Kick-off memo: greenhouse test platform

A small group developing a tomato-harvesting robot needs a six-wheeled AGV test platform. They want to try drives, guidance and controls between the crop rows before an arm exists. They have a bench and hand tools, no lifting gear, and they will rebuild the vehicle often. We expect to build two a year.

What they need:

- Carry a 10 kg payload, test weights at first.
- Travel at 0.3 m/s or more on the level, and turn on the spot even on rough concrete with tyre friction near 1.0.
- Cross a 50 mm heating pipe that lies square across the aisle.
- Stay within 600 mm wide when driving straight, for the aisles, and within 950 mm high at all times, for the crop wires.
- Weigh no more than 60 kg without payload, so that two people can lift it.
- Run on 24 V, which suits their chargers. Draw no more than 340 W with every drive at its rating, and run for 30 minutes at that draw.
- Surfaces that carry equipment take 150 N, because people lean on them.
- Obey a radio operator, stop when the link is lost, and be able to follow a line on the floor.
- Have emergency stops to ISO 13850 within reach at the nose and at the rear half.
- Roll by hand with a dead battery, at a push of 100 N or less.
- Keep irrigation drips off the batteries and electrics. The floor is damp.

Bought parts and material should stay below 6,000 euros a vehicle. We are a small machine-building shop. At this volume there is no money for moulds or dies, and one fitter assembles the whole vehicle.

**Design reasoning**

**What the pipe and the aisle ask for**

I plan for 50 kg plus 10 kg payload, or 590 N on the floor. At friction 0.7 the tyres push with about 400 N, which is what the nose takes if it meets a kerb.

The pipe is the hard case. A 170 mm wheel meets a 50 mm pipe at 57° from the vertical, so it climbs unaided only at friction tan 57° = 1.5. To climb at 0.7 a wheel would need to be about 500 mm in diameter, and three of those in line make a vehicle 1.5 m long. So I keep small wheels and lift the nose over the pipe.

**Turning on the spot with two motors**

Steered front wheels need linkages and still don't spin the vehicle in place. Six hub motors would, but six gearmotors with drivers work against the cost aim. I use skid steering, with one gearmotor a side and chains to all three wheels.

The track is 496 mm and the outer wheelbase 451 mm. In a spin the four end tyres scrub sideways: 4 x 98 N x 0.225 m = 88 N m at friction 1.0. That takes 88 / 0.496 = 178 N a side, or 19 N m at the 210 mm middle wheel. I estimate 22 N m once lengthwise slip is added.

The gearmotor gives 13.7 N m at 60 rpm. Through 17 and 30 teeth at 97% that becomes 23.4 N m at 34 rpm, or 0.37 m/s.

**Chains, axles and the gearhead's bearing**

The motor chain pulls 13.7 / 0.0259 = 530 N on the gearhead shaft, and 690 N at the drivers' limit of 1.3 times the rating. The gearhead allows 700 N. A 15-tooth sprocket would pull 780 N, so 17 teeth it is.

06B chains with 16 and 13 teeth drive the end axles. That ratio matches 210:170 within 0.4%, so all rims run at one speed. If one end wheel takes the whole side's torque, its chain carries 23.4 / 0.0244 = 960 N, about a ninth of its breaking load.

The 15 mm axles are C45 and run in two 6002 bearings 76 mm apart. The middle axle's worst moment is 61 N m at its inner bearing, with both chain pulls at peak and added: 184 MPa, against about 305 yield for normalised bar over 16 mm thick. Fatigue at the bearing seat and keyways has still to be worked out. Spacer tubes set every chain row, and an end screw clamps each stack.

Each motor is 138 mm long with its brake. Two in line need 276 mm and the side plates stand 260 mm apart, so the motors lie side by side. The right drive is the left one turned half round, and both share all pieces.

**A belly that a pipe can pass**

Between the wheels of the level vehicle, a 50 mm pipe has room only from 102 to 133 mm from the middle axle. The side plates and the clear chain pans arch there and leave about 10 mm over the pipe.

**The nose castor and its lift**

A castor ahead of the nose rises 60 mm to clear the pipe, then presses down beyond it. The vehicle tips about its rear wheels, so raising the front wheels by 50 mm takes 50 x 956 / 451 = 106 mm. I allow 6 mm for flex. The downward stroke is 120 mm, with a switch 3 mm before each stop.

Lifting the nose takes (490 x 225 + 98 x 375) / 956 = 154 N, with the vehicle's own weight taken at the middle axle. A cable winch can't push down, and an air cylinder needs a compressor. A Tr8 x 2 screw driven by a stepper with the nut in its rotor gives 0.25 N m x 2π / 0.002 m x 0.35 = 275 N at 20 mm/s. I rate it at 250 N. At 35% efficiency the screw locks itself, so it needs no brake. The motor stands still, so no cable moves with the lift.

Two uprights run on size 15 profile rails. A 400 N push at the castor's axle gives each carriage 38 N m with the castor on the floor. Backing into a pipe with it right down is worse: the castor carries 143 N and the tyres push with 313 N, so each carriage sees (313 x 0.312 + 143 x 0.287) / 2 = 69 N m, or 90 N m at friction 1.0, against about 100 N m allowed. The castor post's joint takes 400 N x 0.212 m = 85 N m, about 2.5 kN in one of its two M5 screws. The arm's root takes more when backing: 313 x 0.212 + 143 x 0.187 = 93 N m, about 3 kN in a screw.

A 40 x 40 column with three stay rods holds a printed cap. The cap steadies the screw, stops its downward travel and carries the gyro and compass well away from the motors. A closed tube stands on the cap over the screw and its stop collar, which would otherwise pinch a finger against the cap. It is bedded in silicone once the link is on, and can be cut free to reach the collar.

**A frame that can be rebuilt**

A welded frame would be stiffer, but each change would mean cutting it. I use 20 x 20 slotted 6063 profile, 950 x 400 mm, with M5 screws into the cores. Two inner rails run from the drives to the nose. At 250 N on the castor each sees 250 x 0.47 / 2 = 59 N m, or 84 MPa. Backing into a pipe with the castor right down makes it (143 x 0.542 + 313 x 0.29) / 2 = 84 N m, or 120 MPa, and 148 MPa at friction 1.0.

**Batteries, stops and wiring**

Two 12 V, 20 Ah lead batteries hold 480 Wh. They are cheap, and they sit behind the middle axle to balance the mast. Each slides out through a door once two door screws, two thumb nuts, the clamp and its leads are off.

Two stop buttons feed a two-channel safety relay. It drops the contactor and the drivers' enable, and the spring brakes close. The radio sticks are hold-to-run. A rod from each brake ends flush in the opposite side plate, where a screwdriver latches the brake open.

The wheel motors' cables pass through one split grommet in the floor and one in the deck. The line sensor looks down from 159 mm, within its 100 to 300 mm range.

**Making two a year**

- Profiles are sawn, drilled and tapped.
- Plates are laser-cut. Deck, shelf and battery boxes are 1.5 mm 5052, folded.
- Axles, housings and spacers are turned.
- Wheels, mast cap, screw tube, sensor bracket and cover clips are printed in PA12, which needs no mould. Steel sleeves in the wheels carry the screws' preload past the nylon.
- Chains, sprockets, bearings, tyres, castor, guides and switchgear are stock parts.

**Order of assembly and service**

Each side drive is built flat on the bench, then the two are joined by tie bars. Cross members, side rails and floor follow, then the mast as one unit, the uprights and the castor. The battery boxes are closed on the bench because no hand fits between them. Deck, shelf, batteries and wheels come next, then the chain pans and the rain film. The pans come off with the vehicle on its wheels.

**Check against the brief**

- Payload 10 kg: met. Midway between the inner rails it bends a 200 mm strip of the 2 mm floor with 98 x 220 / 4 = 5.4 N m, or 40 MPa against about 160 yield. Weights lie on the floor plate under the deck, and must be strapped down for a pipe.
- Speed: met, 0.37 m/s at rated torque.
- Spin at friction 1.0: to be tested. 22 N m estimated against 23.4 is a thin margin.
- 50 mm pipe: to be tested. I expect it to cross at friction 0.6 and above, and to stick at 0.5. The damp floor's friction has to be measured, and grippier tyres found if it is too low.
- Width: met when driving straight, 528 mm over the tyres. A spin sweeps a circle of up to 1.7 m because of the castor, so it needs room outside the aisle, and more of it once the front bumper is on.
- Height: met. The tube over the lead screw ends at 787 mm on the level, and at about 866 mm with the front wheels on the pipe. If the castor is raised while the middle wheels stand on the pipe, the vehicle can tip back by 13°, so the operator must keep the castor down there. Even then the tube reaches only 85 + 702 x cos 13° + 750 x sin 13° = 938 mm. With column, stay rods and lead screw each 50 mm longer, the screw's tip would reach about 980 mm.
- Mass: estimated at 50 kg, to be weighed.
- 24 V: met. 340 W: to be tested, since my estimate is 340 W with no margin. 30 minutes: to be tested. The draw is 14 A from 20 Ah.
- 150 N on deck and shelf: to be tested. Spread evenly, it gives two skirted edges 75 x 380 / 8 = 3.6 N m each, or 63 MPa. A hand with all of it on the middle of one edge brings four times that, or 253 MPa against about 160 yield, which the skirt bears only with the top sheet's help. That help has to be worked out, and the skirt deepened if it falls short. The mast cap's printed roof carries the gyro, so it needs a sum for 150 N too.
- Radio, lost link and line following: to be tested.
- ISO 13850: to be assessed. The rear button is struck through the clear rain film. The film needs a hole there, taped to the stop box below the head. It hangs about 50 mm above the box's lid, so how to draw it down and where to cut it have to be found on the vehicle. The button is a drip-proof one, to IP65. The heads at nose and rear stand only 307 and 579 mm above the floor, where the standard advises 600 to 1,700 mm, so both must be mounted higher.
- Hand push: to be tested, estimated at 50 N.
- Drips: to be tested. The film covers the batteries, the shelf and the whole deck. A piece that ended over the contactor would leave the front 125 mm of the deck open, so it runs on to 363 - 325 = 38 mm past the deck's front edge and hangs about 15 mm below the deck's top there. The reset button is reached under its hem. The lift motor stands outside the film, under a rubber disc that reaches 38 mm from the screw's axis, where the motor's socket reaches 29 mm. The nose stop button is a drip-proof one too. The wheel motors and the line sensor hang open over the damp floor, so their sealing must be specified.
- Cost: not costed, so 6,000 euros isn't shown to be kept. Prices of all bought parts and material have to be added up before release. Two gearmotors in place of six, stock sprockets and lead batteries serve it.

Other weak spots: the gearhead bearing is nearly at its limit at peak current. The front member reaches about 154 MPa, against roughly 170 MPa yield, if the vehicle backs into a pipe with the castor right down. At friction 1.0 it would be about 200 MPa without the side rails' help, so this member has to be made stronger. Until then the operator must raise the castor before backing, and so can't back off while the middle wheels stand on the pipe. The mast has no guard but the tube over its screw, and there is no bumper or obstacle sensor, so the operator must watch the vehicle. The gap between link and front member has to be made safe for fingers, by a guard that still lets the link rise its 60 mm. Nose and tail need pressure-sensitive bumpers that trip the safety relay, the front one ahead of the castor; their travel has to be worked out from the stopping distance, and both must clear the pipe.

The model that follows doesn't yet have the finger guard at the link, the two bumpers, the stronger front member, the higher stop buttons or the film's hole round the rear stop button. All of them hold up its release.

design.py (build123d, millimetres) builds the pieces and their assembly, and ends with product, the parts list, where each made piece names the folder of its shop programs. Its other words: bodies: what moves as one, the first standing still; joins: how the copies of a body hold; joints: a tree, each at 0 in the pose drawn; holds_by: the pair that keeps a setting, or hand, or load; stops: copies that meet at the end of a range; couples: gears, screws, belts and cables; rolls: how it runs on the floor; cables: drawn only; order: each copy with the way it comes from, and how far; show: about six seconds of the product at work; along: threaded on before the wire is fixed; carries: the load of its use; yearly: how many are made in a year; spec: the ratings, loads, sizes and flows of such a product; drives: what moves each axis; tools: tool points with their payload; unit: two parts of one bought reducer or screw. Part 1 of 4:

FILE: design.py
"""Six-wheeled, skid-steered AGV test platform with a lifting nose castor. The nose points to -x."""
import functools
import math

from build123d import *


# Slotted profile, series 20 with slot 6, for M5 T-slot nuts
PROFILE = 20
PROFILE_CORNER = 1.5
GROOVES = (-PROFILE / 2, PROFILE / 2)  # on a face that is two cells wide
SLOT = 6.2
LIP = 1.6
CAVITY = 11.2  # width of the groove under its lips
CORE = 8  # square core between the grooves' floors
WEB = 1  # the groove's flank lies this far from the diagonal, along a side
PORT = 4.2  # core hole, tapping size of M5
PORT_THREAD = 14
SINKS = {3: 6, 4: 8, 5: 9}  # counterbores for cap screws
SINK_D = SINKS[5]

# Screws
PITCH = {3: 0.5, 4: 0.7, 5: 0.8, 6: 1, 8: 1.25, 12: 1.75}
CLEAR = {3: 3.4, 4: 4.5, 5: 5.5, 6: 6.6}
WASHER = {5: (5.3, 10, 1), 6: (6.4, 12, 1.6)}  # ISO 7089: bore, outside, thickness
CHAMFER = 0.5

# Fits, on diameter
RING_PRESS = 0.01  # inner rings on the axles
SLIP = 0.02  # hubs and sprockets on the axles, and the axles' outer rings in their seats
TYRE_BOND = 0.1  # room for the tyres' glue
SLEEVE_BOND = 0.2  # room for glue round the wheels' sleeves
PIN_PLAY = 0.03  # the brakes' spindles in their rods
PRINT_PLAY = 0.3  # round all that goes into a printed piece

# Frame
FRAME_W = 400
FRAME_Z = 220
NOSE = -542
RAIL_L = 950
FRAME_TOP = FRAME_Z + PROFILE / 2
TAIL = NOSE + RAIL_L
RAIL_Y = (FRAME_W - PROFILE) / 2
CROSS_L = FRAME_W - 2 * PROFILE
FRONT_X = NOSE + PROFILE / 2
DRIVE_CROSS_X = (FRONT_X, 290)  # the inner rails run between these two members
MAST_CROSS_X = (-375, -290)
RAIL_TIE_X = -310
TAIL_X = TAIL - PROFILE / 2
MEMBER_X = (*DRIVE_CROSS_X, RAIL_TIE_X, TAIL_X)
INNER_X, INNER_L = NOSE + PROFILE, DRIVE_CROSS_X[1] - FRONT_X - PROFILE
INNER_Y = 120
MAST_CROSS_L, RAIL_TIE_L = 2 * INNER_Y - PROFILE, RAIL_Y - INNER_Y - PROFILE
END_CAP_T = 3
PLATE_W = CROSS_L - 2
PLATE_CORNER = 4
FLOOR_T = 2
FLOOR_X = (MAST_CROSS_X[1] - PROFILE / 2, TAIL)
FLOOR_TOP = FRAME_TOP + FLOOR_T
FLOOR_HOLES = [(x, way * y) for x, y in ((MAST_CROSS_X[1], 80), (TAIL_X, 150)) for way in (-1, 1)]
FLOOR_RAIL_HOLES = [(x, y) for y in (-INNER_Y, INNER_Y) for x in (60, 235)]
MOTOR_GROMMET, BOX_GROMMET = (35, 8, 39, 2.5), (35, 6, 39, 2.5)  # hole, bore, flange and its thickness
MOTOR_LEADS, GROMMET_SLIT = (-6, 6), 0.4  # the motors' plugs pass the bare hole; the split grommet then closes round both leads
RISER_AT = (0, 0)  # where the motor cables rise through floor and deck
NOSE_T = 5
NOSE_TOP = FRAME_TOP + NOSE_T
NOSE_HOLES = [(MAST_CROSS_X[0], y) for y in (-80, 80)]
NOSE_RAIL_HOLES = [(-445, -INNER_Y), (-445, INNER_Y), (-508, INNER_Y)]
NOSE_TONGUE_W, NOSE_TONGUE_PITCH = 58, 40  # reaches over the front member before the stop box

# Wheels
MIDDLE_D = 210
END_D = 170
WHEEL_Y = 248
TYRE_W = 32
TYRE_T = 11
TYRE_SHOULDER = 8
BEAD_W, BEAD_H = 14, 3  # rib of the tyre that locks in the rim
RIM_W = 30
RIM_T = 12
SPOKES = 5
SPOKE_AT = 54
SPOKE_W = {MIDDLE_D: 24, END_D: 20}
SPOKE_FACE = 11
WINDOW_CORNER = 7
NAVE_D = 70
NAVE_BACK, NAVE_FACE = -4, 14
WHEEL_PCD = 50
WHEEL_SINK_D, WHEEL_SINK = 13.5, 8
SLEEVE_D, SLEEVE_FLANGE_D, SLEEVE_FLANGE_T = 10, 13, 1.6  # steel sleeves take the screws' preload to the hub and drive the wheel as dowels
SLEEVE_L = NAVE_FACE - WHEEL_SINK - NAVE_BACK

# Chain drive, 06B-1 to ISO 606
CHAIN_PITCH = 9.525
ROLLER_D = 6.35
LINK_H = 8.26
LINK_INSIDE, LINK_OUTSIDE, LINK_PLATE = 5.72, 8.53, 1.05
PIN_D, PIN_L = 3.28, 13.5
JOINER_L, JOINER_CLIP_T = 1.5, 0.6  # the joining link's pins are this much longer on the clip's side; every row has room for the standard's 3.3
TOOTH_W = 5.3
MIDDLE_TEETH, END_TEETH = 16, 13  # as 210 : 170 within 0.4%, so all rims run at one speed; small, so that the lower runs pass high over a pipe; 960 N at the rated torque, a ninth of the breaking load
DRIVEN_TEETH, MOTOR_TEETH = 30, 17  # the chain pulls on the gearhead's shaft with 530 N, and 690 N at the peak
SPROCKET_HUB = {END_TEETH: (28, 25), MIDDLE_TEETH: (37, 23.5), MOTOR_TEETH: (40, 28), DRIVEN_TEETH: (60, 30)}  # stock hub diameter and whole length; the middle one has two rims
AXLE_LINKS, MOTOR_LINKS = 62, 46
AXLE_LOOP, MOTOR_LOOP = (MIDDLE_TEETH, END_TEETH, AXLE_LINKS), (DRIVEN_TEETH, MOTOR_TEETH, MOTOR_LINKS)


def pitch_radius(teeth):
    return CHAIN_PITCH / 2 / math.sin(math.pi / teeth)


def chain_lay(near, far, links):
    """Centre distance and slope of the runs (degrees) of a loop round `near` teeth on the middle axle and `far` teeth on another shaft."""
    span = links * CHAIN_PITCH / 3
    for _ in range(8):
        slope = math.asin((pitch_radius(near) - pitch_radius(far)) / span)
        wrapped = (near + far) / 2 + (near - far) * slope / math.pi
        span = (links - wrapped) * CHAIN_PITCH / 2 / math.cos(slope)
    return span, math.degrees(slope)


def chain_phase(near, far, links, heading):
    """Where the first pin lies (pitches past the point where the run leaves the near sprocket), and where a gap of the far sprocket points."""
    span, slope = chain_lay(near, far, links)
    first = (heading - slope) * near / 360 % 1
    run = span * math.cos(math.radians(slope)) / CHAIN_PITCH
    return first, heading + 90 - slope - (first - run) % 1 * 360 / far


MIDDLE_Z, END_Z = MIDDLE_D / 2, END_D / 2
MOTOR_Z = 146
AXLE_SPAN, AXLE_SLOPE = chain_lay(*AXLE_LOOP)
AXLE_HEADING = -math.degrees(math.asin((MIDDLE_Z - END_Z) / AXLE_SPAN))
AXLE_X = AXLE_SPAN * math.cos(math.radians(AXLE_HEADING))
MOTOR_SPAN = chain_lay(*MOTOR_LOOP)[0]
MOTOR_HEADING = 180 - math.degrees(math.asin((MOTOR_Z - MIDDLE_Z) / MOTOR_SPAN))
MOTOR_X = MOTOR_SPAN * math.cos(math.radians(MOTOR_HEADING))
AXLES = [(-AXLE_X, END_Z), (0, MIDDLE_Z), (AXLE_X, END_Z)]

# Side plate and what it carries
SIDE_T = 8
SIDE_IN = INNER_Y + PROFILE / 2
SIDE_OUT = SIDE_IN + SIDE_T
SIDE_L = 520
SIDE_TOP = FRAME_TOP - 1
SIDE_CORNER = 12
SIDE_HOLES = [(x, FRAME_Z) for x in (-235, -141, -47, 47, 141, 235)]
TIE_D, TIE_L = 12, 2 * SIDE_IN
TIE_HOLES = [(x, 83) for x in (-178, 178)]  # inside the chains' loops
SPACER_D = 14
SPACER_HOLES = [(-40, 55), (40, 55), (0, -55)]  # from the motor's shaft
BAR_THREAD = 15
MOTOR_PLATE_T = 6
MOTOR_PLATE_W, MOTOR_PLATE_H = 100, 132
MOTOR_FRAME, MOTOR_BOLTS, MOTOR_BOSS, MOTOR_THREAD = 90, 74, 40, 12  # gearmotor of the 90 mm frame
GEARHEAD_L, STATOR_L, BRAKE_L, MOTOR_SHAFT_L, MOTOR_SHOULDER = 52, 56, 30, 42, 6
MOTOR_L, BRAKE_D = GEARHEAD_L + STATOR_L + BRAKE_L, 76
MOTOR_SOCKET = (MOTOR_FRAME / 2 + 6, 0, -GEARHEAD_L - STATOR_L / 2)
TAKE_UP = 8  # the motor slides on its spacers in slots of the side plate, and is clamped from outside
COUNTERSINK = 13.44  # for M6 to ISO 10642
SHOE_TRAVEL = 20  # takes up 3.6 of chain
SHOE_L, SHOE_H, SHOE_W, SHOE_R = 40, 24, 38, 60
SHOE_X = 150
SHOE_HOLES = [(-10, 14), (10, 14)]
SHOE_THREAD = 24
RUN_ANGLE = math.radians(AXLE_SLOPE - AXLE_HEADING)
SHOE_Z = MIDDLE_Z + (pitch_radius(MIDDLE_TEETH) + LINK_H / 2 + SHOE_R + 0.05) / math.cos(RUN_ANGLE) - SHOE_X * math.tan(RUN_ANGLE) - SHOE_R
SHOE_SCREWS = [(way * SHOE_X + x, SHOE_Z + z) for way in (-1, 1) for x, z in SHOE_HOLES]
SHOE_SLOTS = [(x, z + 1 - SHOE_TRAVEL / 2) for x, z in SHOE_SCREWS]
SHEET_T = 1.5  # deck, shelf, guard and battery box; the inside bend radius is one thickness

# Axle, in two sealed bearings 6002
AXLE_D = 15
AXLE_BEARING = (AXLE_D, 32, 9, 20.4)  # bore, outside, width, inner ring
HOUSING_D, HOUSING_L, HOUSING_BORE = 40, 77, 25
HOUSING_FLANGE_D, HOUSING_FLANGE_T, HOUSING_PCD = 62, 8, 51
HOUSING_PILOT, HOUSING_SEAT = HOUSING_D - 0.04, AXLE_BEARING[1] + SLIP
HOUSING_SEAT_L = AXLE_BEARING[2] + 0.1  # the outer rings float, so the balls are never clamped
AXLE_SEAT, AXLE_END = AXLE_D + RING_PRESS, AXLE_D - SLIP
AXLE_RELIEF_D, AXLE_RAMP = 14.8, 2  # between the two press seats
DISTANCE_D, DISTANCE_BORE = 20, 15.25  # the spacers on the axles bear on inner rings only
BEARING_SPACER_L, SPROCKET_SPACER_L, ROW_SPACER_L = HOUSING_L + SIDE_T - 2 * AXLE_BEARING[2], 10, 17
# The chains' planes, from the vehicle's middle. An end screw clamps every sprocket against a spacer, so no row is set by eye.
FRONT_ROW = SIDE_IN - SPROCKET_SPACER_L - TOOTH_W / 2
REAR_ROW = FRONT_ROW - SPROCKET_HUB[MIDDLE_TEETH][1] + TOOTH_W
MOTOR_ROW = REAR_ROW - ROW_SPACER_L - TOOTH_W  # 8.8 from the rear chain, and 5.9 from the motor plate
REAR_SPACER_L = SIDE_IN - REAR_ROW + TOOTH_W / 2 - SPROCKET_HUB[END_TEETH][1]
MOTOR_FACE = MOTOR_ROW - TOOTH_W / 2 - SPROCKET_SPACER_L - MOTOR_SHOULDER
SPACER_L = SIDE_IN - MOTOR_FACE - MOTOR_PLATE_T
STACK_ENDS = (FRONT_ROW + TOOTH_W / 2 - SPROCKET_HUB[END_TEETH][1], MOTOR_ROW + TOOTH_W / 2 - SPROCKET_HUB[DRIVEN_TEETH][1], REAR_ROW - TOOTH_W / 2)  # front, middle and rear axle
MOTOR_STACK = MOTOR_SHOULDER + SPROCKET_SPACER_L + SPROCKET_HUB[MOTOR_TEETH][1]
HOUSING_END = SIDE_OUT + HOUSING_L
COLLAR_D, COLLAR_L = 20, 5
HUB_BACK = HOUSING_END + COLLAR_L
HUB_D, HUB_L = 30, 32
HUB_FLANGE_D, HUB_FLANGE_T, HUB_PILOT = 64, 10, 26
HUB_SEAT = WHEEL_Y + NAVE_BACK - HUB_BACK
AXLE_TIP = COLLAR_L + HUB_L - 0.5
AXLE_THREAD = 15
WASHER_D, WASHER_T = 25, 4
KEY_W, KEY_SHAFT, KEY_HUB = 5, 3, 2.3  # parallel key DIN 6885
KEY_L = 20
HUB_KEY_Z = COLLAR_L + 13
MIDDLE_AXLE_IN, END_AXLE_IN = [end + 0.5 - HOUSING_END for end in STACK_ENDS[1:]]
SPROCKET_KEY_Z = SIDE_IN - SPROCKET_SPACER_L - 0.5 - KEY_L / 2 - HOUSING_END
DRIVEN_KEY_Z = STACK_ENDS[1] + SPROCKET_HUB[DRIVEN_TEETH][1] / 2 - HOUSING_END
MOTOR_KEY_Z = 29
SEAT_Z, SEAT_LEAD = -HOUSING_L - SIDE_T, 1  # where the inner bearing's seat ends, and its lead-in
RELIEF_Z = (SEAT_Z + AXLE_BEARING[2], -AXLE_BEARING[2])

# A narrow pan and a wall of clear sheet close each side's chains in, and the middle stays open. Pans and plates arch between the wheels, the only place where a pipe gets
# under the level vehicle, and clear a 50 mm one by 10; they dip only deep inside the wheels' outlines. The axle chains run 5 above the pan.
GUARD_LINE = [(25, 51.5), (85, 65.5), (SIDE_L / 2, 50.5)]  # the pan's upper face: edge of the belly, crest, end
GUARD_PLAY = 0.3  # under the side plates' edges, which take a knock from below
GUARD_IN, GUARD_OUT = MOTOR_FACE + MOTOR_PLATE_T + 0.3, SIDE_OUT + 2
GUARD_TOP = 89.5  # with the vehicle on its wheels, the pan drops clear of the side plate and slides out
GUARD_TAB_W, GUARD_TAB_TOP, GUARD_TAB_SCREW_Z = 24, 70, 63  # a tab holds the belly up
SIDE_BELLY_Z = GUARD_LINE[0][1] + SHEET_T  # clear of that tab's bend
WALL_FOLD_Z, WALL_TOP = (GUARD_TOP + 0.5, FRAME_TOP - PROFILE - 2), FRAME_TOP - 2  # the wall's ends are folded over to the side plate
WALL_PLAY = 3  # on the diameter of all that passes through the wall
GUARD_SCREW_Z = (76, 102, 190)  # the pan's, then the wall's
GUARD_THREAD = 8

# Brake release: a rod leads from each brake to the other side plate, and ends flush in it with a slot for a screwdriver.
# With the slot level, the brake works; turned upright it latches open, needs no current, and the vehicle is pushed with about 50 N.
SPINDLE_D, SPINDLE_L, SPINDLE_FLAT = 8, 14, 3  # the brake's own
RELEASE_D, RELEASE_L, RELEASE_SOCKET, RELEASE_TURN = 14, 56, 12, 90
RELEASE_SCREW_Z, RELEASE_NICK = 6, (2, 3)  # the slot's width and depth
RELEASE_SLOT, RELEASE_SLOT_W = (-MOTOR_X, MOTOR_Z), RELEASE_D + 2

# Deck, shelf and rain cover
DECK_POST_D, SHELF_POST_D = 12, 14
TOMMY_D, TOMMY_BELOW = 4, 25  # cross hole by which a post is tightened on its stud
POST_THREAD = 13
DECK_POST_L, SHELF_POST_L = 135, 275
POST_INSET = 12
DECK_X, SHELF_X = (-325, 30), (35, 245)
SKIRT = 15
RELIEF = 1
DECK_Z, SHELF_Z = FRAME_TOP + DECK_POST_L, FRAME_TOP + SHELF_POST_L
DECK_TOP, SHELF_TOP = DECK_Z + SHEET_T, SHELF_Z + SHEET_T
DECK_POSTS, SHELF_POSTS = [[(x, y) for x in (a + POST_INSET, b - POST_INSET) for y in (-RAIL_Y, RAIL_Y)] for a, b in (DECK_X, SHELF_X)]
# The rain cover is a limp film. It lies on the wiring, the isolator and the rear stop button, which is struck through it, and hangs down round the tail and over the deck's front edge.
FILM_T = 0.3
FILM_CROWN = [(-363, 350), (-340, 462), (-270, 470), (-200, 462), (-110, 480), (-40, 528), (30, 590), (150, 600), (250, 616), (300, 606), (360, 560)]  # the height of its top along x
FILM_HANG = [(-363, 50), (-200, 105), (-40, 160), (100, 235), (240, 415), (360, 385)]  # how much of it hangs over the top's edge
FILM_HALF, FILM_ROUND = 182, 36  # the top's half width, and the radius of its edge
FILM_SPREAD = (85, 10)  # how far the hem stands out at the tail and at the sides
FILM_FOLD, FILM_FOLD_PITCH = 19, 105
FILM_WRINKLE, FILM_WRINKLE_PITCH = 4, 130
FILM_PEAK, FILM_PEAK_H, FILM_PEAK_R = (205, -140), 75, 38  # its spare width is gathered here
FILM_STEPS = (31, 8, 12)  # hoops along the top, points over half its width, points down the hanging part
CLIP_X, CLIP_Y, CLIP_H, CLIP_T = (-10, 50), (RAIL_Y - FILM_HALF - FILM_ROUND, 50), 45, 3  # two clips under the shelf's screws hold it off the corners

# Battery boxes: a black one under the shelf and a lower, grey one behind it. Each lies across the vehicle, its own x toward its door on the right.
BOX_AT, BOX_HEIGHTS = (150, 320), (230, 208)
BOX_L, BOX_W, BOX_T = 350, 140, SHEET_T
BOX_RIM, BOX_GATE = 28, 84  # the rim is cut away over this width: the battery lifts 8 out of its nest and slides out
BOX_SCREWS = [(x, 16) for x in (-145, 70)]
DOOR_SCREWS = [(y, 16) for y in (-53, 53)]
DOOR_CLEAR = 1
BOX_LEADS = (-9, 0, 9)  # three leads pass each box's grommet
BOX_ENTRIES = [(-115, -BOX_W / 2, 70), (-115 + BOX_LEADS[2], BOX_W / 2, 70)]  # the grommets face each other across the gap
CHARGE_AT = (-22, 60)  # the charging socket in the black box's end: across, up
PANEL_THREAD, PANEL_HOLE = 16, 16.2  # of charging socket and reset button
CLINCH_HOLE = 5.4
BATTERY = (181, 77, 167)  # sealed lead battery 12 V 20 Ah
BATTERY_X = 20
TERMINAL_X, TERMINAL_Y, TERMINAL_D, TERMINAL_H = 75, 25, 12, 8  # toward the door
PLUS, MINUS = 1, -1  # both batteries stand the same way round, plus toward the nose
BATTERY_TOP = BOX_T + BATTERY[2]
NEST = (330, 124, 6)
NEST_HOLES = [(x, y) for x in (-155, 155) for y in (-48, 48)]  # screwed from under the floor
TIE_ROD_X, TIE_ROD_Y, TIE_ROD_L = 40, 50, 180
TIE_RODS = [(TIE_ROD_X, y) for y in (-TIE_ROD_Y, TIE_ROD_Y)]
CLAMP, CLAMP_PAD = (20, 120, 5), (20, 76, 2)  # the pad grips the battery, and keeps the bar off its terminals on its way out
PAD_SQUEEZE = 0.3
CLAMP_Z = BATTERY_TOP + CLAMP_PAD[2] - PAD_SQUEEZE
THUMB_NUT = (24, 6, 12)  # rim, height, collar
FUSE_AT, FUSE_PITCH, FUSE_W, FUSE_H = (112, -52), 56, 22, 17  # on the black box's nest, just inside the door
FUSE_HOLES = [(FUSE_AT[0] + way * FUSE_PITCH / 2, FUSE_AT[1]) for way in (-1, 1)]

# Electrics: each unit's place, and the distance between its two fixing screws along y
STOP_BOX, STOP_BASE_H, STOP_LID_H, STOP_HEAD_D, STOP_TRAVEL = 55, 27, 21, 28, 4
STOP_PITCH = 26
NOSE_STOP, SHELF_STOP = (-490, -149), (146, -168)
STOP_GLAND = 6
ISOLATOR_AT, ISOLATOR_PITCH, ISOLATOR_TERMINAL = (120, -20), 24, (30, 10, 42)
CONTACTOR_AT, CONTACTOR_PITCH, CONTACTOR_TERMINAL = (-215, -100), 40, (20, 20, 34)
TERMINAL_SINK = 5
FUSE_BLOCK_AT, FUSE_BLOCK_PITCH, FUSE_BLOCK, FUSE_WAY, FUSE_WAYS = (-272, -90), 60, (46, 84, 22), 14, 5
WHEEL_DRIVER, WHEEL_DRIVER_AT, WHEEL_DRIVER_PITCH = (131, 96, 37.5), [(-85, -110), (-95, 92)], 70
LIFT_DRIVER, LIFT_DRIVER_AT, LIFT_DRIVER_PITCH = (72, 55, 27), (-280, 85), 36
DRIVER_SOCKET_TOP = 20.6
GYRO_AT, GYRO_PITCH, GYRO = (-432, -42), 20, (24, 32, 12)  # under the mast cap's roof, where its compass is far from the motors
RADIO_AT, RADIO_PITCH, RADIO = (-8, 160), 20, (64, 32, 30)
AERIAL_X, AERIAL_D, AERIAL_L, AERIAL_FOOT = 15, 7, 120, (10, 22)  # the receiver's red rod aerial, and its foot's diameter and height
RELAY_AT, RELAY_PITCH, RELAY, RELAY_TERMINAL = (-115, 170), 28, (90, 45), (34, 13, 55)
RESET_AT, RESET_TRAVEL = (-270, -178), 2.5  # at the deck's edge, clear of the wiring
UNIT_THREAD = 8
BOARD, BOARD_CORNER, BOARD_HOLE_D = (100, 90, 1.6), 3, 3.2
BOARD_AT = (-150, -8)
BOARD_HOLES = [(x, y) for x in (-45, 45) for y in (-40, 40)]
BOARD_SOCKETS = {"supply": (-30, -38), "coil": (-12, -39), "relay": (3, -39), "drive rail": (20, -39), "bus": (10, 39), "gyro": (28, 39), "radio": (44, 22),
                 "lower limit": (-44, 20), "upper limit": (-44, 5), "line": (-44, -12)}
STANDOFF_L, STANDOFF_AF = 10, 5.5


def fixings(place, pitch):
    return [(place[0], place[1] + way * pitch / 2) for way in (-1, 1)]


DECK_UNIT_HOLES = [hole for unit in ((CONTACTOR_AT, CONTACTOR_PITCH), (FUSE_BLOCK_AT, FUSE_BLOCK_PITCH), *[(place, WHEEL_DRIVER_PITCH) for place in WHEEL_DRIVER_AT],
                                     (LIFT_DRIVER_AT, LIFT_DRIVER_PITCH), (RADIO_AT, RADIO_PITCH), (RELAY_AT, RELAY_PITCH)) for hole in fixings(*unit)]
NOSE_TONGUE_HOLES = fixings((FRONT_X, NOSE_STOP[1]), NOSE_TONGUE_PITCH)
SHELF_UNIT_HOLES = fixings(SHELF_STOP, STOP_PITCH) + fixings(ISOLATOR_AT, ISOLATOR_PITCH)
STANDOFFS = [(BOARD_AT[0] + x, BOARD_AT[1] + y) for x, y in BOARD_HOLES]
BRACKET_W, BRACKET_T, BRACKET_REACH = 86, 3, 60  # the line sensor's bracket wraps round the front member
BRACKET_HOLE_Y = (-25, 25)
BRACKET_UNDER = -PROFILE / 2 - PRINT_PLAY - BRACKET_T  # from the member's middle
SENSOR, SENSOR_HEAD, SENSOR_X = (44, 76, 36), (36, 54, 12), 32  # its case, its head, and their middle behind the nose
SENSOR_PITCH, SENSOR_GLAND = 30, 12
SENSOR_LEAD_X, SENSOR_WINDOW_X = -10, 9  # the lead hangs clear of the windows
CABLE_CLIP_X, CABLE_CLIP_EYE = -420, (0, -11, 4)  # keeps that lead off the wheel

# Mast: one column, stayed by three rods
MAST_TOP = 600  # if the vehicle tips back on a pipe, the tube over the screw still stays under 950
COLUMN_AT = (-440, 5)
COLUMN_PORTS = [(COLUMN_AT[0] + x, COLUMN_AT[1] + y) for x in GROOVES for y in GROOVES]
ROD_D, RODS = 10, [(-477, -22), (-484, 45), (-396, -33)]
SCREW_AT = (-515, -56)
BASE_T = 15
BASE_TOP = NOSE_TOP + BASE_T
BASE_PLAN = [(INNER_X, 45), (NOSE, 45), (NOSE, 105), (-505, 105), (-385, 45)]  # its right half
BASE_HOLES = [(-505, -92), (-505, 92), (-400, 30)]
BASE_THREAD = 12  # in base, foot and motor stand
FOOT_T, FOOT_CORNER = 20, 10
FOOT_TOP = BASE_TOP + FOOT_T
FOOT_PLAN = [(NOSE + 1, -83), (-492, -83), (-412, -18), (-412, 30), (-464, 30), (NOSE + 1, -31)]
FOOT_HOLES = [(-478, -55), (-497, -15), COLUMN_AT]
FOOT_SINK = 7  # for the heads of the screws that hold column and motor stand
MAST_L, ROD_L = MAST_TOP - FOOT_TOP, MAST_TOP - BASE_TOP
MAST_CLIP_Z = 400
TOP_T, TOP_HUB, TOP_ARM = 5, 42, 16  # the top plate is a square over the column, with an arm to each rod
CAP_Z = MAST_TOP + TOP_T
CAP_H, CAP_T = 60, 5  # the cap steadies the lead screw, ends its travel, and carries the lower limit switch and the gyro
CAP_X, CAP_Y = (-504, -400), (-62, 26)
CAP_LEGS, CAP_LEG_D, CAP_FOOT = [RODS[0], COLUMN_PORTS[0]], 18, 4
CAP_TAB = (CAP_T, 30, 22)
CAP_SHOE_W, CAP_SHOE_H, CAP_SKIRT = 30, 26, 23
CAP_GUIDE_L, CAP_WELL_D = 10, 19  # the screw's guide, and the well above it that the stop collar sinks into

# Lift: a stepper motor with a nut in its rotor drives the lead screw up and down through itself, and the screw's foot carries the uprights
LIFT_DOWN, LIFT_UP = 120, 60  # all that the uprights' length gives: 106 down raises the front wheels by a 50 mm pipe and 6 go into flex; 60 up clears that pipe
SCREW_D, SCREW_LEAD, SCREW_WAY = 8, 2, 10  # trapezoidal screw Tr8 x 2, and the holes that it passes
SCREW_STUD_L = 18  # its lower end is turned down to M5
TOWER_D, TOWER_ROUND = 54, 4
STAND_H, STAND_PCD = 26, 40
LIFT_MOTOR, LIFT_MOTOR_L, LIFT_MOTOR_BOLTS, LIFT_MOTOR_BOSS = 42.3, 48, 31, (22, 2)  # NEMA 17
LIFT_MOTOR_HOLES = [(x * LIFT_MOTOR_BOLTS / 2, y * LIFT_MOTOR_BOLTS / 2) for x in (-1, 1) for y in (-1, 1)]
LIFT_MOTOR_THREAD, LIFT_MOTOR_GRIP = 4.5, 6  # of its M3 holes, and the wall under their screws' heads
LIFT_MOTOR_Z = FOOT_TOP + STAND_H
BELL_L, BELL_CORNER = 10, 4
LIFT_SOCKET = (0, LIFT_MOTOR / 2 + 8, LIFT_MOTOR_L - BELL_L / 2)
STAND_BORE = LIFT_MOTOR_BOSS[0] + 0.1
ROTOR, ENCODER = (20, 44), (28, 16)  # diameters and lengths
HOOD_Z, HOOD_H, HOOD_BORE = LIFT_MOTOR_Z + LIFT_MOTOR_L, 36, (30, 24)  # the housing over the encoder
NECK_D, NECK_H = 36, 22
DRIP_SHIELD = (NECK_D - 0.04, 76, 2)  # a rubber disc, pushed onto the neck; it reaches past the motor's socket
STOP_COLLAR = (SCREW_D, 16, 8)  # DIN 705
CAP_LAND = CAP_Z - CAP_SKIRT + CAP_GUIDE_L
STOP_COLLAR_Z = CAP_LAND + LIFT_DOWN
SCREW_TIP = STOP_COLLAR_Z + STOP_COLLAR[2] + 2
SCREW_TUBE, SCREW_TUBE_END = (18, 21), 2  # bore and outside of the tube over screw and collar, and its closed end
SCREW_TUBE_SEAT = (SCREW_TUBE[1] + SLEEVE_BOND, 10)  # in the top of the cap's well
SCREW_TUBE_Z = CAP_Z + CAP_SHOE_H - SCREW_TUBE_SEAT[1]
SCREW_TUBE_L = SCREW_TIP + LIFT_UP + 3 + SCREW_TUBE_END - SCREW_TUBE_Z
PROBE, PROBE_Z, PROBE_BOSS = (6.5, 30), 4, (12, 28)  # the lower limit switch, its height over the collar's landing, and its seat; it trips 3 before the stop
PROBE_GAP = 1  # from its face to the collar
LIMIT_L, LIMIT_SCREW = 26, 8  # the upper one lies in the front member's lower groove, and the link's magnet trips it 3 before the stop
MAGNET, MAGNET_AT, MAGNET_SINK = (3, 1), (FRONT_X, -62), 2  # it lies this far under the link's face
MAGNET_SEAT = MAGNET[0] + 0.1
LINK_W, LINK_T = 24, 10

# Lift guides: a profile rail of size 15 to ISO 12090 on the back of each upright runs in a narrow block on the nose
GUIDE_L = 243  # the block stays wholly on it at both stops
GUIDE_W, GUIDE_H, GUIDE_WAIST, GUIDE_TRACK = 15, 15, 11, (6.75, 8.7, 10.2, 12)
GUIDE_PITCH, GUIDE_SCREWS, GUIDE_HOLE, GUIDE_SINK_D, GUIDE_SINK = 60, 4, 4.5, 7.5, 5.3
BLOCK_L, BLOCK_STEEL_L, BLOCK_W, BLOCK_H, BLOCK_GAP, BLOCK_PLAY = 61.4, 39.4, 34, 28, 4.3, 0.05
BLOCK_HOLES, BLOCK_THREAD = [(x, y) for x in (-13, 13) for y in (-13, 13)], 5
BLOCK_Z = 242
GUIDE_PLATE_W, GUIDE_PLATE_Z, GUIDE_PLATE_T, GUIDE_PLATE_SINK = 60, (-30, 20), 6, 2.4  # heights from the block's middle
GUIDE_EARS = [(y, z - BLOCK_Z) for z in (FRAME_Z, BASE_TOP - BASE_T / 2) for y in (-22.5, 22.5)]  # screwed to the front member and to the mast base

# Castor attachment, fitted for crossing pipes
UPRIGHT_BACK = NOSE - GUIDE_PLATE_T - BLOCK_H
UPRIGHT_X, UPRIGHT_Y, UPRIGHT_Z = UPRIGHT_BACK - PROFILE / 2, 75, FRAME_TOP - PROFILE - LIFT_UP  # the link under the left one stops against the front member
UPRIGHT_L = 238
CROSSHEAD_L, CROSSHEAD_Z = 230, 262
CROSSHEAD_BACK = UPRIGHT_BACK - PROFILE
CROSSHEAD_FRONT = CROSSHEAD_BACK - PROFILE
CORNER = (20, 17, 26)  # die-cast corner bracket
CORNER_T, CORNER_HOLE_Z = 3, 17
ANGLE_LEG, ANGLE_T, ANGLE_L = 40, 4, 38
ANGLE_HEAD_HOLES, ANGLE_ARM_HOLE = (16, 31), 28
ARM_L = 143
ARM_END = CROSSHEAD_FRONT - ARM_L
CASTOR_D, CASTOR_W, CASTOR_H, CASTOR_TRAIL, CASTOR_HEAD, CASTOR_STEM = 100, 26, 128, 36, 48, 25  # stem M12 x 25
CASTOR_POST_D, CASTOR_POST_L, CASTOR_POST_DOME = 25, 167, 7
CASTOR_THREAD = CASTOR_STEM + 3
POST_FLAT, POST_NOTCH = 7.5, 2 * PROFILE + 0.2  # the arm's end sits in a notch, on a flat this far from the post's axis
POST_GRIP = 13  # from the flat to the screws' sunk heads
CASTOR_X = ARM_END - POST_FLAT

UP = (Align.CENTER, Align.CENTER, Align.MIN)
DOWN = (Align.CENTER, Align.CENTER, Align.MAX)
X, Y, Z = Vector(1, 0, 0), Vector(0, 1, 0), Vector(0, 0, 1)


# ---------------------------------------------------------------- features that many pieces share

def at(x, y, z, way=Z, along=None):
    """A place whose own z points along way, and its own x along along."""
    return Location(Plane((x, y, z), x_dir=along, z_dir=way))


def on_circle(diameter, count=4, start=45):
    return [(diameter / 2 * math.cos(math.radians(start + 360 * k / count)), diameter / 2 * math.sin(math.radians(start + 360 * k / count))) for k in range(count)]


def bore(d, depth):
    Cylinder(d / 2, depth, align=DOWN, mode=Mode.SUBTRACT)


def drill_depth(d, thread):
    return thread + 3 * PITCH[d]


def tap(d, thread):
    """A blind tapped hole, down from the current places."""
    bore(d, thread)
    bore(d - PITCH[d], drill_depth(d, thread))


def rims(builder, *circles):
    """The round edges about z with these (diameter, height)."""
    return [e for e in builder.edges().filter_by(GeomType.CIRCLE) if any(abs(2 * e.radius - d) < 0.005 and (e.arc_center - Z * z).length < 0.005 for d, z in circles)]


def mouths(builder, d, z):
    """The edges of all holes of this diameter at this height."""
    return [e for e in builder.edges().filter_by(GeomType.CIRCLE) if abs(2 * e.radius - d) < 0.005 and abs(e.arc_center.Z - z) < 0.005]


def outline(points, plane=Plane.XY):
    with BuildSketch(plane) as sketch:
        with BuildLine():
            Polyline(*points, close=True)
        make_face()
    return sketch.sketch


def panel(xs, ys, corner, holes):
    """A rounded rectangle with holes, given as {diameter: places}."""
    with BuildSketch() as sketch:
        with Locations((sum(xs) / 2, sum(ys) / 2)):
            RectangleRounded(xs[1] - xs[0], ys[1] - ys[0], corner)
        for d, places in holes.items():
            with Locations(*places):
                Circle(d / 2, mode=Mode.SUBTRACT)
    return sketch.sketch


def either_side(size):
    return -size / 2, size / 2


def channel(plane, width, height, t):
    """Section of a sheet with two legs folded up from z = 0, over an inside radius of one thickness."""
    with BuildSketch(plane) as section:
        with Locations((0, height)):
            RectangleRounded(width, 2 * height, 2 * t)
            RectangleRounded(width - 2 * t, 2 * (height - t), t, mode=Mode.SUBTRACT)
            Rectangle(width, height, align=(Align.CENTER, Align.MIN), mode=Mode.SUBTRACT)
    return section.sketch


def fold_length(size, t):
    """Length of a flange that stops short of the two folds across its ends."""
    return size - 4 * t - 2 * RELIEF


# ---------------------------------------------------------------- frame

@functools.cache
def profile_section(cells):
    face, floor, under = PROFILE / 2, CORE / 2, PROFILE / 2 - LIP
    flank = [(floor, floor - WEB), (CAVITY / 2 + WEB, CAVITY / 2), (under, CAVITY / 2), (under, SLOT / 2), (face, SLOT / 2)]
    groove = outline(flank + [(x, -y) for x, y in reversed(flank)])
    side = [(floor - WEB, face - floor), (face - floor, floor - WEB), (under, floor - WEB)]
    side += [(x, -y) for x, y in reversed(side)]
    void = outline(side + [(-x, y) for x, y in reversed(side)])  # between two cores
    with BuildSketch() as section:
        RectangleRounded(*[PROFILE + 2 * reach for reach in ports(cells)[-1]], PROFILE_CORNER)
        for core in ports(cells):
            with Locations(core):
                Circle(PORT / 2, mode=Mode.SUBTRACT)
                for turn, way in zip((0, 90, 180, 270), (X, Y, -X, -Y)):
                    if way.dot(Vector(core)) >= 0:
                        add(groove, rotation=turn, mode=Mode.SUBTRACT)
        if cells == 2:
            add(void, mode=Mode.SUBTRACT)
        if cells == 4:
            with PolarLocations(face, 4):
                add(void, mode=Mode.SUBTRACT)
            Rectangle(PROFILE - CORE, PROFILE - CORE, mode=Mode.SUBTRACT)
    return section.sketch


def ports(cells):
    """The cores of a profile 20 x 20, 20 x 40 or 40 x 40."""
    return [(x, y) for x in (GROOVES if cells == 4 else [0]) for y in (GROOVES if cells > 1 else [0])]


def profile_bar(cells, length, tapped=(), sunk=(), backed=()):
    """A length of profile along z. tapped: the ends, 0 and 1, with M5 in their ports. sunk: (y, z) of M5 screws that cross it from +x; backed: from -x."""
    with BuildPart() as bar:
        extrude(profile_section(cells), amount=length)
        for end in tapped:
            with Locations(*[at(x, y, end * length, Z if end else -Z) for x, y in ports(cells)]):
                bore(5, PORT_THREAD)
        for way, places in ((1, sunk), (-1, backed)):
            for y, z in places:
                with Locations(at(way * PROFILE / 2, y, z, way * X)):
                    bore(CLEAR[5], PROFILE)
                    bore(SINK_D, (PROFILE - CORE) / 2)
    return bar.part


BOTH_ENDS = (0, 1)
RAIL_SINKS = [(0, x - NOSE) for x in sorted(MEMBER_X)]
DRIVE_CROSS_SINKS = [(0, CROSS_L / 2 + y) for y in (-INNER_Y, INNER_Y)]
INNER_SINKS, INNER_BACK_SINKS = [(0, x - INNER_X) for x in MAST_CROSS_X], [(0, RAIL_TIE_X - INNER_X)]
CROSSHEAD_SINKS = [(y, CROSSHEAD_L / 2) for y in GROOVES]


def make_side_rail():
    return profile_bar(1, RAIL_L, sunk=RAIL_SINKS)


def make_cross_member():
    return profile_bar(1, CROSS_L, tapped=BOTH_ENDS)


def make_drive_cross_member():
    return profile_bar(1, CROSS_L, tapped=BOTH_ENDS, sunk=DRIVE_CROSS_SINKS)


def make_mast_cross_member():
    return profile_bar(1, MAST_CROSS_L, tapped=BOTH_ENDS)


def make_rail_tie():
    return profile_bar(1, RAIL_TIE_L, tapped=BOTH_ENDS)


def make_inner_rail():
    return profile_bar(1, INNER_L, tapped=BOTH_ENDS, sunk=INNER_SINKS, backed=INNER_BACK_SINKS)


def floor_outline():
    holes = {CLEAR[5]: FLOOR_HOLES + FLOOR_RAIL_HOLES + [(middle - y, x) for middle in BOX_AT for x, y in NEST_HOLES], MOTOR_GROMMET[0]: [RISER_AT]}
    return panel(FLOOR_X, either_side(PLATE_W), PLATE_CORNER, holes)


def make_floor_plate():
    with BuildPart() as plate:
        extrude(floor_outline(), amount=FLOOR_T)
    return plate.part


def nose_outline():
    holes = {CLEAR[5]: NOSE_HOLES + NOSE_RAIL_HOLES + NOSE_TONGUE_HOLES + fixings(NOSE_STOP, STOP_PITCH), CLEAR[6]: BASE_HOLES + FOOT_HOLES, SINK_D + 1: RODS}
    front, rear, tongue = INNER_X, MAST_CROSS_X[0] + PROFILE / 2, NOSE_TONGUE_W - PLATE_W / 2
    with BuildSketch() as sketch:
        Polygon((NOSE + 1, -PLATE_W / 2), (rear, -PLATE_W / 2), (rear, PLATE_W / 2), (front, PLATE_W / 2), (front, tongue), (NOSE + 1, tongue), align=None)
        fillet(sketch.vertices(), PLATE_CORNER)
        SlotCenterPoint((front, SCREW_AT[1]), SCREW_AT, SCREW_WAY, mode=Mode.SUBTRACT)
        for d, places in holes.items():
            with Locations(*places):
                Circle(d / 2, mode=Mode.SUBTRACT)
    return sketch.sketch


def make_nose_plate():
    with BuildPart() as plate:
        extrude(nose_outline(), amount=NOSE_T)
    return plate.part


def make_sensor_bracket():
    """The origin is the middle of the front member's front face."""
    top, lip, shelf = PROFILE / 2, PROFILE - 1, BRACKET_UNDER + BRACKET_T
    section = [(0, top), (lip, top), (lip, top + BRACKET_T), (-BRACKET_T, top + BRACKET_T), (-BRACKET_T, BRACKET_UNDER), (BRACKET_REACH, BRACKET_UNDER), (BRACKET_REACH, shelf), (0, shelf)]
    with BuildPart() as bracket:
        extrude(outline(section, Plane.XZ), amount=BRACKET_W / 2, both=True)
        fillet(bracket.edges().filter_by(Axis.Y).group_by(Axis.X)[0], BRACKET_T - 1)
        with Locations(*[at(-BRACKET_T, y, 0, -X) for y in BRACKET_HOLE_Y]):
            bore(CLEAR[5], BRACKET_T)
        with Locations(*[(SENSOR_X, y, shelf) for y in either_side(SENSOR_PITCH)]):
            bore(CLEAR[3], BRACKET_T)
    return bracket.part


# ---------------------------------------------------------------- side drive

HOUSING_HOLES = [(x + dx, z + dz) for x, z in AXLES for dx, dz in on_circle(HOUSING_PCD)]
SPACER_SLOTS = [(MOTOR_X + x, MOTOR_Z + z) for x, z in SPACER_HOLES]
MOTOR_HOLES = [(x, z) for x in either_side(MOTOR_BOLTS) for z in either_side(MOTOR_BOLTS)]


def mirrored(points):
    """A line's right half, completed to the left."""
    return [(-x, z) for x, z in reversed(points)] + points


def side_plate_outline():
    edge = [(GUARD_LINE[0][0], SIDE_BELLY_Z)] + [(x, z + GUARD_PLAY) for x, z in GUARD_LINE[1:]]
    with BuildSketch() as sketch:
        Polygon(*mirrored([*edge, (SIDE_L / 2, SIDE_TOP)]), align=None)
        fillet([v for v in sketch.vertices() if abs(v.X) > AXLE_X], SIDE_CORNER)
    return sketch.sketch


def make_side_plate():
    with BuildPart() as plate:
        extrude(side_plate_outline(), amount=SIDE_T)
        for d, places in ((HOUSING_D, AXLES), (5, HOUSING_HOLES), (CLEAR[5], SIDE_HOLES), (CLEAR[6], TIE_HOLES), (4, [(0, GUARD_TAB_SCREW_Z)])):
            with Locations(*[(x, y, SIDE_T) for x, y in places]):
                bore(d, SIDE_T)
        chamfer(mouths(plate, HOUSING_D, SIDE_T), CHAMFER)
        with BuildSketch():
            with Locations(*SHOE_SLOTS):
                SlotCenterToCenter(SHOE_TRAVEL + 2, CLEAR[6], rotation=90)
            with Locations(*SPACER_SLOTS):
                SlotCenterToCenter(TAKE_UP, CLEAR[6])
            with Locations(RELEASE_SLOT):
                SlotCenterToCenter(TAKE_UP, RELEASE_SLOT_W)
        extrude(amount=SIDE_T, mode=Mode.SUBTRACT)
        with Locations(*[at(way * SIDE_L / 2, y, SIDE_T / 2, way * X) for way in (-1, 1) for y in GUARD_SCREW_Z]):
            tap(4, GUARD_THREAD)
    return plate.part


def motor_plate_outline():
    return panel(either_side(MOTOR_PLATE_W), either_side(MOTOR_PLATE_H), 2 * PLATE_CORNER, {CLEAR[6]: SPACER_HOLES, MOTOR_BOSS + 0.5: [(0, 0)]})


def make_motor_plate():
    with BuildPart() as plate:
        extrude(motor_plate_outline(), amount=MOTOR_PLATE_T)
        with Locations(*[(x, y, MOTOR_PLATE_T) for x, y in MOTOR_HOLES]):  # the chain runs close over these heads
            CounterSinkHole(CLEAR[6] / 2, COUNTERSINK / 2, counter_sink_angle=90)
    return plate.part


def pillar(d, length, thread, depth, tommy=False):
    """A round bar along z, tapped at both ends."""
    with BuildPart() as bar:
        Cylinder(d / 2, length, align=UP)
        chamfer(bar.edges().filter_by(GeomType.CIRCLE), CHAMFER)
        with Locations(at(0, 0, 0, -Z), at(0, 0, length)):
            tap(thread, depth)
        if tommy:
            with Locations(at(d / 2, 0, length - TOMMY_BELOW, X)):
                bore(TOMMY_D, d)
    return bar.part


def make_motor_spacer():
    return pillar(SPACER_D, SPACER_L, 6, BAR_THREAD)


def make_tie_bar():
    return pillar(TIE_D, TIE_L, 6, BAR_THREAD)


def make_bearing_housing():
    seat, width, pilot = HOUSING_SEAT, HOUSING_SEAT_L, HOUSING_PILOT
    with BuildPart() as housing:
        Cylinder(HOUSING_D / 2, HOUSING_L, align=UP)
        Cylinder(HOUSING_FLANGE_D / 2, HOUSING_FLANGE_T, align=UP)
        Cylinder(pilot / 2, SIDE_T, align=DOWN)
        with Locations(at(0, 0, HOUSING_L), at(0, 0, -SIDE_T, -Z)):
            bore(seat, width)
        with Locations((0, 0, HOUSING_L)):
            bore(HOUSING_BORE, HOUSING_L + SIDE_T)
        chamfer(rims(housing, (HOUSING_D, HOUSING_L), (seat, HOUSING_L), (pilot, -SIDE_T), (seat, -SIDE_T), (HOUSING_FLANGE_D, 0), (HOUSING_FLANGE_D, HOUSING_FLANGE_T)), CHAMFER)
        with Locations(*[(x, y, HOUSING_FLANGE_T) for x, y in on_circle(HOUSING_PCD)]):
            bore(CLEAR[5], HOUSING_FLANGE_T)
    return housing.part


def keyways(*heights):
    """Keyways on the +x side of an axle, with their middles at these heights."""
    with BuildSketch(Plane.YZ.offset(AXLE_D / 2 - KEY_SHAFT)) as sketch:
        with Locations(*[(0, z) for z in heights]):
            SlotOverall(KEY_L, KEY_W, rotation=90)
    return sketch.sketch


def axle(inner_end, keys):
    """z = 0 is the collar's face toward the outer bearing."""
    low, high = RELIEF_Z
    relief = outline([(AXLE_SEAT / 2, low), (AXLE_RELIEF_D / 2, low + AXLE_RAMP), (AXLE_RELIEF_D / 2, high - AXLE_RAMP), (AXLE_SEAT / 2, high), (AXLE_D, high), (AXLE_D, low)], Plane.XZ)
    with BuildPart() as shaft:
        Cylinder(AXLE_END / 2, AXLE_TIP, align=UP)
        Cylinder(AXLE_END / 2, -inner_end, align=DOWN)
        Cylinder(AXLE_SEAT / 2, -SEAT_Z, align=DOWN)
        Cylinder(COLLAR_D / 2, COLLAR_L, align=UP)
        chamfer(rims(shaft, (AXLE_END, AXLE_TIP), (AXLE_END, inner_end)), CHAMFER)
        revolve(relief, Axis.Z, mode=Mode.SUBTRACT)
        extrude(keyways(HUB_KEY_Z, *keys), amount=KEY_W, mode=Mode.SUBTRACT)
        with Locations(at(0, 0, AXLE_TIP), at(0, 0, inner_end, -Z)):
            tap(6, AXLE_THREAD)
    return shaft.part


def make_middle_axle():
    return axle(MIDDLE_AXLE_IN, (SPROCKET_KEY_Z, DRIVEN_KEY_Z))


def make_end_axle():
    return axle(END_AXLE_IN, (SPROCKET_KEY_Z,))


def distance_tube(length):
    with BuildPart() as tube:
        Cylinder(DISTANCE_D / 2, length, align=UP)
        chamfer(tube.edges().filter_by(GeomType.CIRCLE), CHAMFER)
        Hole(DISTANCE_BORE / 2)
    return tube.part


def make_bearing_spacer():
    return distance_tube(BEARING_SPACER_L)


def make_sprocket_spacer():
    return distance_tube(SPROCKET_SPACER_L)


def make_row_spacer():
    return distance_tube(ROW_SPACER_L)


def make_rear_spacer():
    return distance_tube(REAR_SPACER_L)

def make_release_rod():
    socket = SPINDLE_D + PIN_PLAY
    with BuildPart() as rod:
        Cylinder(RELEASE_D / 2, RELEASE_L, align=UP)
        with Locations(at(0, 0, 0, -Z)):
            bore(socket, RELEASE_SOCKET + 2)
        chamfer(rims(rod, (RELEASE_D, 0), (RELEASE_D, RELEASE_L), (socket, 0)), CHAMFER)
        with Locations(at(0, RELEASE_D / 2, RELEASE_SCREW_Z, Y)):
            bore(4, RELEASE_D / 2)
        with Locations((0, 0, RELEASE_L)):
            Box(RELEASE_D + 1, *RELEASE_NICK, align=DOWN, mode=Mode.SUBTRACT)
    return rod.part


def make_hub():
    with BuildPart() as hub:
        Cylinder(HUB_D / 2, HUB_SEAT, align=UP)
        Cylinder(HUB_PILOT / 2, HUB_L, align=UP)
        with Locations((0, 0, HUB_SEAT)):
            Cylinder(HUB_FLANGE_D / 2, HUB_FLANGE_T, align=DOWN)
        with Locations((0, 0, HUB_L)):
            bore(AXLE_D, HUB_L)
        chamfer(rims(hub, (HUB_D, 0), (AXLE_D, 0), (HUB_PILOT, HUB_L), (HUB_FLANGE_D, HUB_SEAT), (HUB_FLANGE_D, HUB_SEAT - HUB_FLANGE_T)), CHAMFER)
        Box(AXLE_D / 2 + KEY_HUB, KEY_W, HUB_L, align=(Align.MIN, Align.CENTER, Align.MIN), mode=Mode.SUBTRACT)
        with Locations(*[(x, y, HUB_SEAT) for x, y in on_circle(WHEEL_PCD)]):
            bore(6, HUB_FLANGE_T)
    return hub.part


def make_axle_washer():
    with BuildPart() as washer:
        Cylinder(WASHER_D / 2, WASHER_T, align=UP)
        chamfer(rims(washer, (WASHER_D, WASHER_T)), CHAMFER)
        Hole(CLEAR[6] / 2)
    return washer.part


def tyre_bed(bed):
    return [(bed, -BEAD_W / 2), (bed - BEAD_H, -BEAD_W / 2), (bed - BEAD_H, BEAD_W / 2), (bed, BEAD_W / 2)]


def spoked_wheel(d):
    bed, pilot, nave = d / 2 - TYRE_T, HUB_PILOT / 2 + 0.15, NAVE_D / 2
    inside = bed - RIM_T
    section = [(pilot, NAVE_BACK), (inside + 1, NAVE_BACK), (inside + 3, -RIM_W / 2), (bed, -RIM_W / 2), *tyre_bed(bed), (bed, RIM_W / 2),
               (inside + 3, RIM_W / 2), (inside + 1, SPOKE_FACE), (nave - 1, SPOKE_FACE), (nave - 3, NAVE_FACE), (pilot, NAVE_FACE)]
    with BuildPart() as wheel:
        revolve(outline(section, Plane.XZ), Axis.Z)
        with BuildSketch() as windows:
            Circle(inside)
            Circle(nave, mode=Mode.SUBTRACT)
            with PolarLocations(d / 4, SPOKES, SPOKE_AT):
                Rectangle(d / 2, SPOKE_W[d], mode=Mode.SUBTRACT)
            fillet([v for v in windows.vertices() if sum(e.geom_type == GeomType.LINE and e.distance_to(v) < 1e-6 for e in windows.edges())], WINDOW_CORNER)
        extrude(amount=RIM_W, both=True, mode=Mode.SUBTRACT)
        with Locations(*[(x, y, NAVE_FACE) for x, y in on_circle(WHEEL_PCD)]):
            CounterBoreHole((SLEEVE_D + SLEEVE_BOND) / 2, WHEEL_SINK_D / 2, WHEEL_SINK)
    return wheel.part


def make_middle_wheel():
    return spoked_wheel(MIDDLE_D)


def make_end_wheel():
    return spoked_wheel(END_D)


def make_wheel_sleeve():
    with BuildPart() as sleeve:
        Cylinder(SLEEVE_FLANGE_D / 2, SLEEVE_FLANGE_T, align=UP)
        Cylinder(SLEEVE_D / 2, SLEEVE_L, align=DOWN)
        chamfer(rims(sleeve, (SLEEVE_D, -SLEEVE_L)), CHAMFER)
        Hole(CLEAR[6] / 2)
    return sleeve.part


def shoe_outline():
    with BuildSketch() as sketch:
        Rectangle(SHOE_L, SHOE_H, align=(Align.CENTER, Align.MIN))
        with Locations((0, SHOE_R)):
            Circle(SHOE_R, mode=Mode.INTERSECT)
        fillet(sketch.vertices(), PLATE_CORNER)
    return sketch.sketch


def make_chain_shoe():
    with BuildPart() as shoe:
        extrude(shoe_outline(), amount=SHOE_W, dir=-Z)
        with Locations(*SHOE_HOLES):
            tap(6, SHOE_THREAD)
    return shoe.part


GUARD_SCREW_Y = SIDE_IN + SIDE_T / 2
GUARD_FACE = [Vector(point) for point in mirrored([*GUARD_LINE, (SIDE_L / 2, GUARD_TOP)])]
GUARD_TURNS = [-(b - a).get_signed_angle(c - b) for a, b, c in zip(GUARD_FACE, GUARD_FACE[1:], GUARD_FACE[2:])]  # upward is positive
GUARD_NOTCH = (GUARD_TAB_W + 4 * RELIEF, GUARD_OUT - SIDE_OUT + SHEET_T + RELIEF)  # frees the tab


def guard_section():
    """The pan's upper face, and the lower one a thickness under it; the inside bend radius is one thickness."""
    downs = [(b - a).normalized().rotate(Axis.Z, -90) for a, b in zip(GUARD_FACE, GUARD_FACE[1:])]
    under = [point + (u + v) * (SHEET_T / (1 + u.dot(v))) for point, u, v in zip(GUARD_FACE, downs[:1] + downs, downs + downs[-1:])]
    with BuildSketch() as sketch:
        add(outline(GUARD_FACE + under[::-1]))
        for upper, lower, turn in zip(GUARD_FACE[1:], under[1:], GUARD_TURNS):
            for corner, radius in zip((upper, lower) if turn > 0 else (lower, upper), (SHEET_T, 2 * SHEET_T)):
                fillet(sketch.vertices().sort_by_distance(corner)[0], radius)
    return Plane.XZ * sketch.sketch


def make_chain_guard():
    belly = GUARD_LINE[0][1] - SHEET_T
    with BuildPart() as guard:
        extrude(guard_section(), amount=GUARD_OUT, dir=Y)
        with Locations((0, GUARD_OUT, belly)):
            Box(GUARD_NOTCH[0], 2 * GUARD_NOTCH[1], SHEET_T, align=UP, mode=Mode.SUBTRACT)
        extrude(channel(Plane((0, 0, belly), Y, X), 2 * (SIDE_OUT + SHEET_T), GUARD_TAB_TOP - belly, SHEET_T), amount=GUARD_TAB_W / 2, both=True)
        split(bisect_by=Plane((0, GUARD_IN, 0), z_dir=Y))
        with Locations(*[at(way * (SIDE_L / 2 + SHEET_T), GUARD_SCREW_Y, GUARD_SCREW_Z[0], way * X) for way in (-1, 1)], at(0, SIDE_OUT + SHEET_T, GUARD_TAB_SCREW_Z, Y)):
            bore(CLEAR[4], SHEET_T)
    return guard.part


WALL_L = SIDE_L + 2 * SHEET_T


def wall_outline():
    """The wall between its two folds."""
    end = fold_length(WALL_L, SHEET_T) / 2
    return outline(mirrored([*[(min(x, end), z + 2 * GUARD_PLAY) for x, z in GUARD_LINE], (end, WALL_TOP)]))


def wall_windows():
    with BuildSketch() as windows:
        for d, places in ((TIE_D, TIE_HOLES), (SPROCKET_HUB[DRIVEN_TEETH][0], [AXLES[1]])):
            with Locations(*places):
                Circle((d + WALL_PLAY) / 2)
        for d, places in ((SPACER_D, SPACER_SLOTS), (2 * round(pitch_radius(MOTOR_TEETH) + 2), [(MOTOR_X, MOTOR_Z)]), (BRAKE_D, [RELEASE_SLOT])):
            with Locations(*places):
                SlotCenterToCenter(TAKE_UP, d + WALL_PLAY)
    return windows.sketch


def make_guard_wall():
    low, high = WALL_FOLD_Z
    with BuildPart() as wall:
        extrude(channel(Plane.XZ.offset(-high), WALL_L, GUARD_OUT - GUARD_IN, SHEET_T), amount=high - low)
        extrude(wall_outline(), amount=SHEET_T, dir=Z)
        extrude(wall_windows(), amount=SHEET_T, mode=Mode.SUBTRACT)
        with Locations(*[at(way * WALL_L / 2, y, GUARD_SCREW_Y - GUARD_IN, way * X) for way in (-1, 1) for y in GUARD_SCREW_Z[1:]]):
            bore(CLEAR[4], SHEET_T)
    return wall.part


# ---------------------------------------------------------------- deck, shelf, battery boxes, rain cover

DECK_HOLES = {CLEAR[5]: DECK_POSTS, CLEAR[4]: DECK_UNIT_HOLES, CLEAR[3]: STANDOFFS, MOTOR_GROMMET[0]: [RISER_AT], PANEL_HOLE: [RESET_AT]}
SHELF_HOLES = {CLEAR[5]: SHELF_POSTS, CLEAR[4]: SHELF_UNIT_HOLES}


def skirted_table(xs, holes):
    """A sheet with a skirt folded down all round; its top lies at z = 0."""
    middle, length = (sum(xs) / 2, 0, 0), xs[1] - xs[0]
    with BuildPart() as table:
        extrude(channel(Plane(middle, X, Y), length, SKIRT, SHEET_T), amount=fold_length(FRAME_W, SHEET_T) / 2, both=True)
        extrude(channel(Plane(middle, Y, -X), FRAME_W, SKIRT, SHEET_T), amount=fold_length(length, SHEET_T) / 2, both=True)
        for d, places in holes.items():
            with Locations(*places):
                bore(d, SHEET_T)
    return table.part


def make_deck():
    return skirted_table(DECK_X, DECK_HOLES)


def make_shelf():
    return skirted_table(SHELF_X, SHELF_HOLES)


def make_deck_post():
    return pillar(DECK_POST_D, DECK_POST_L, 5, POST_THREAD, tommy=True)


def make_shelf_post():
    return pillar(SHELF_POST_D, SHELF_POST_L, 5, POST_THREAD, tommy=True)


TRAY_W = BOX_W - 2 * BOX_T
TRAY_SOCKETS = ([CHARGE_AT], [])
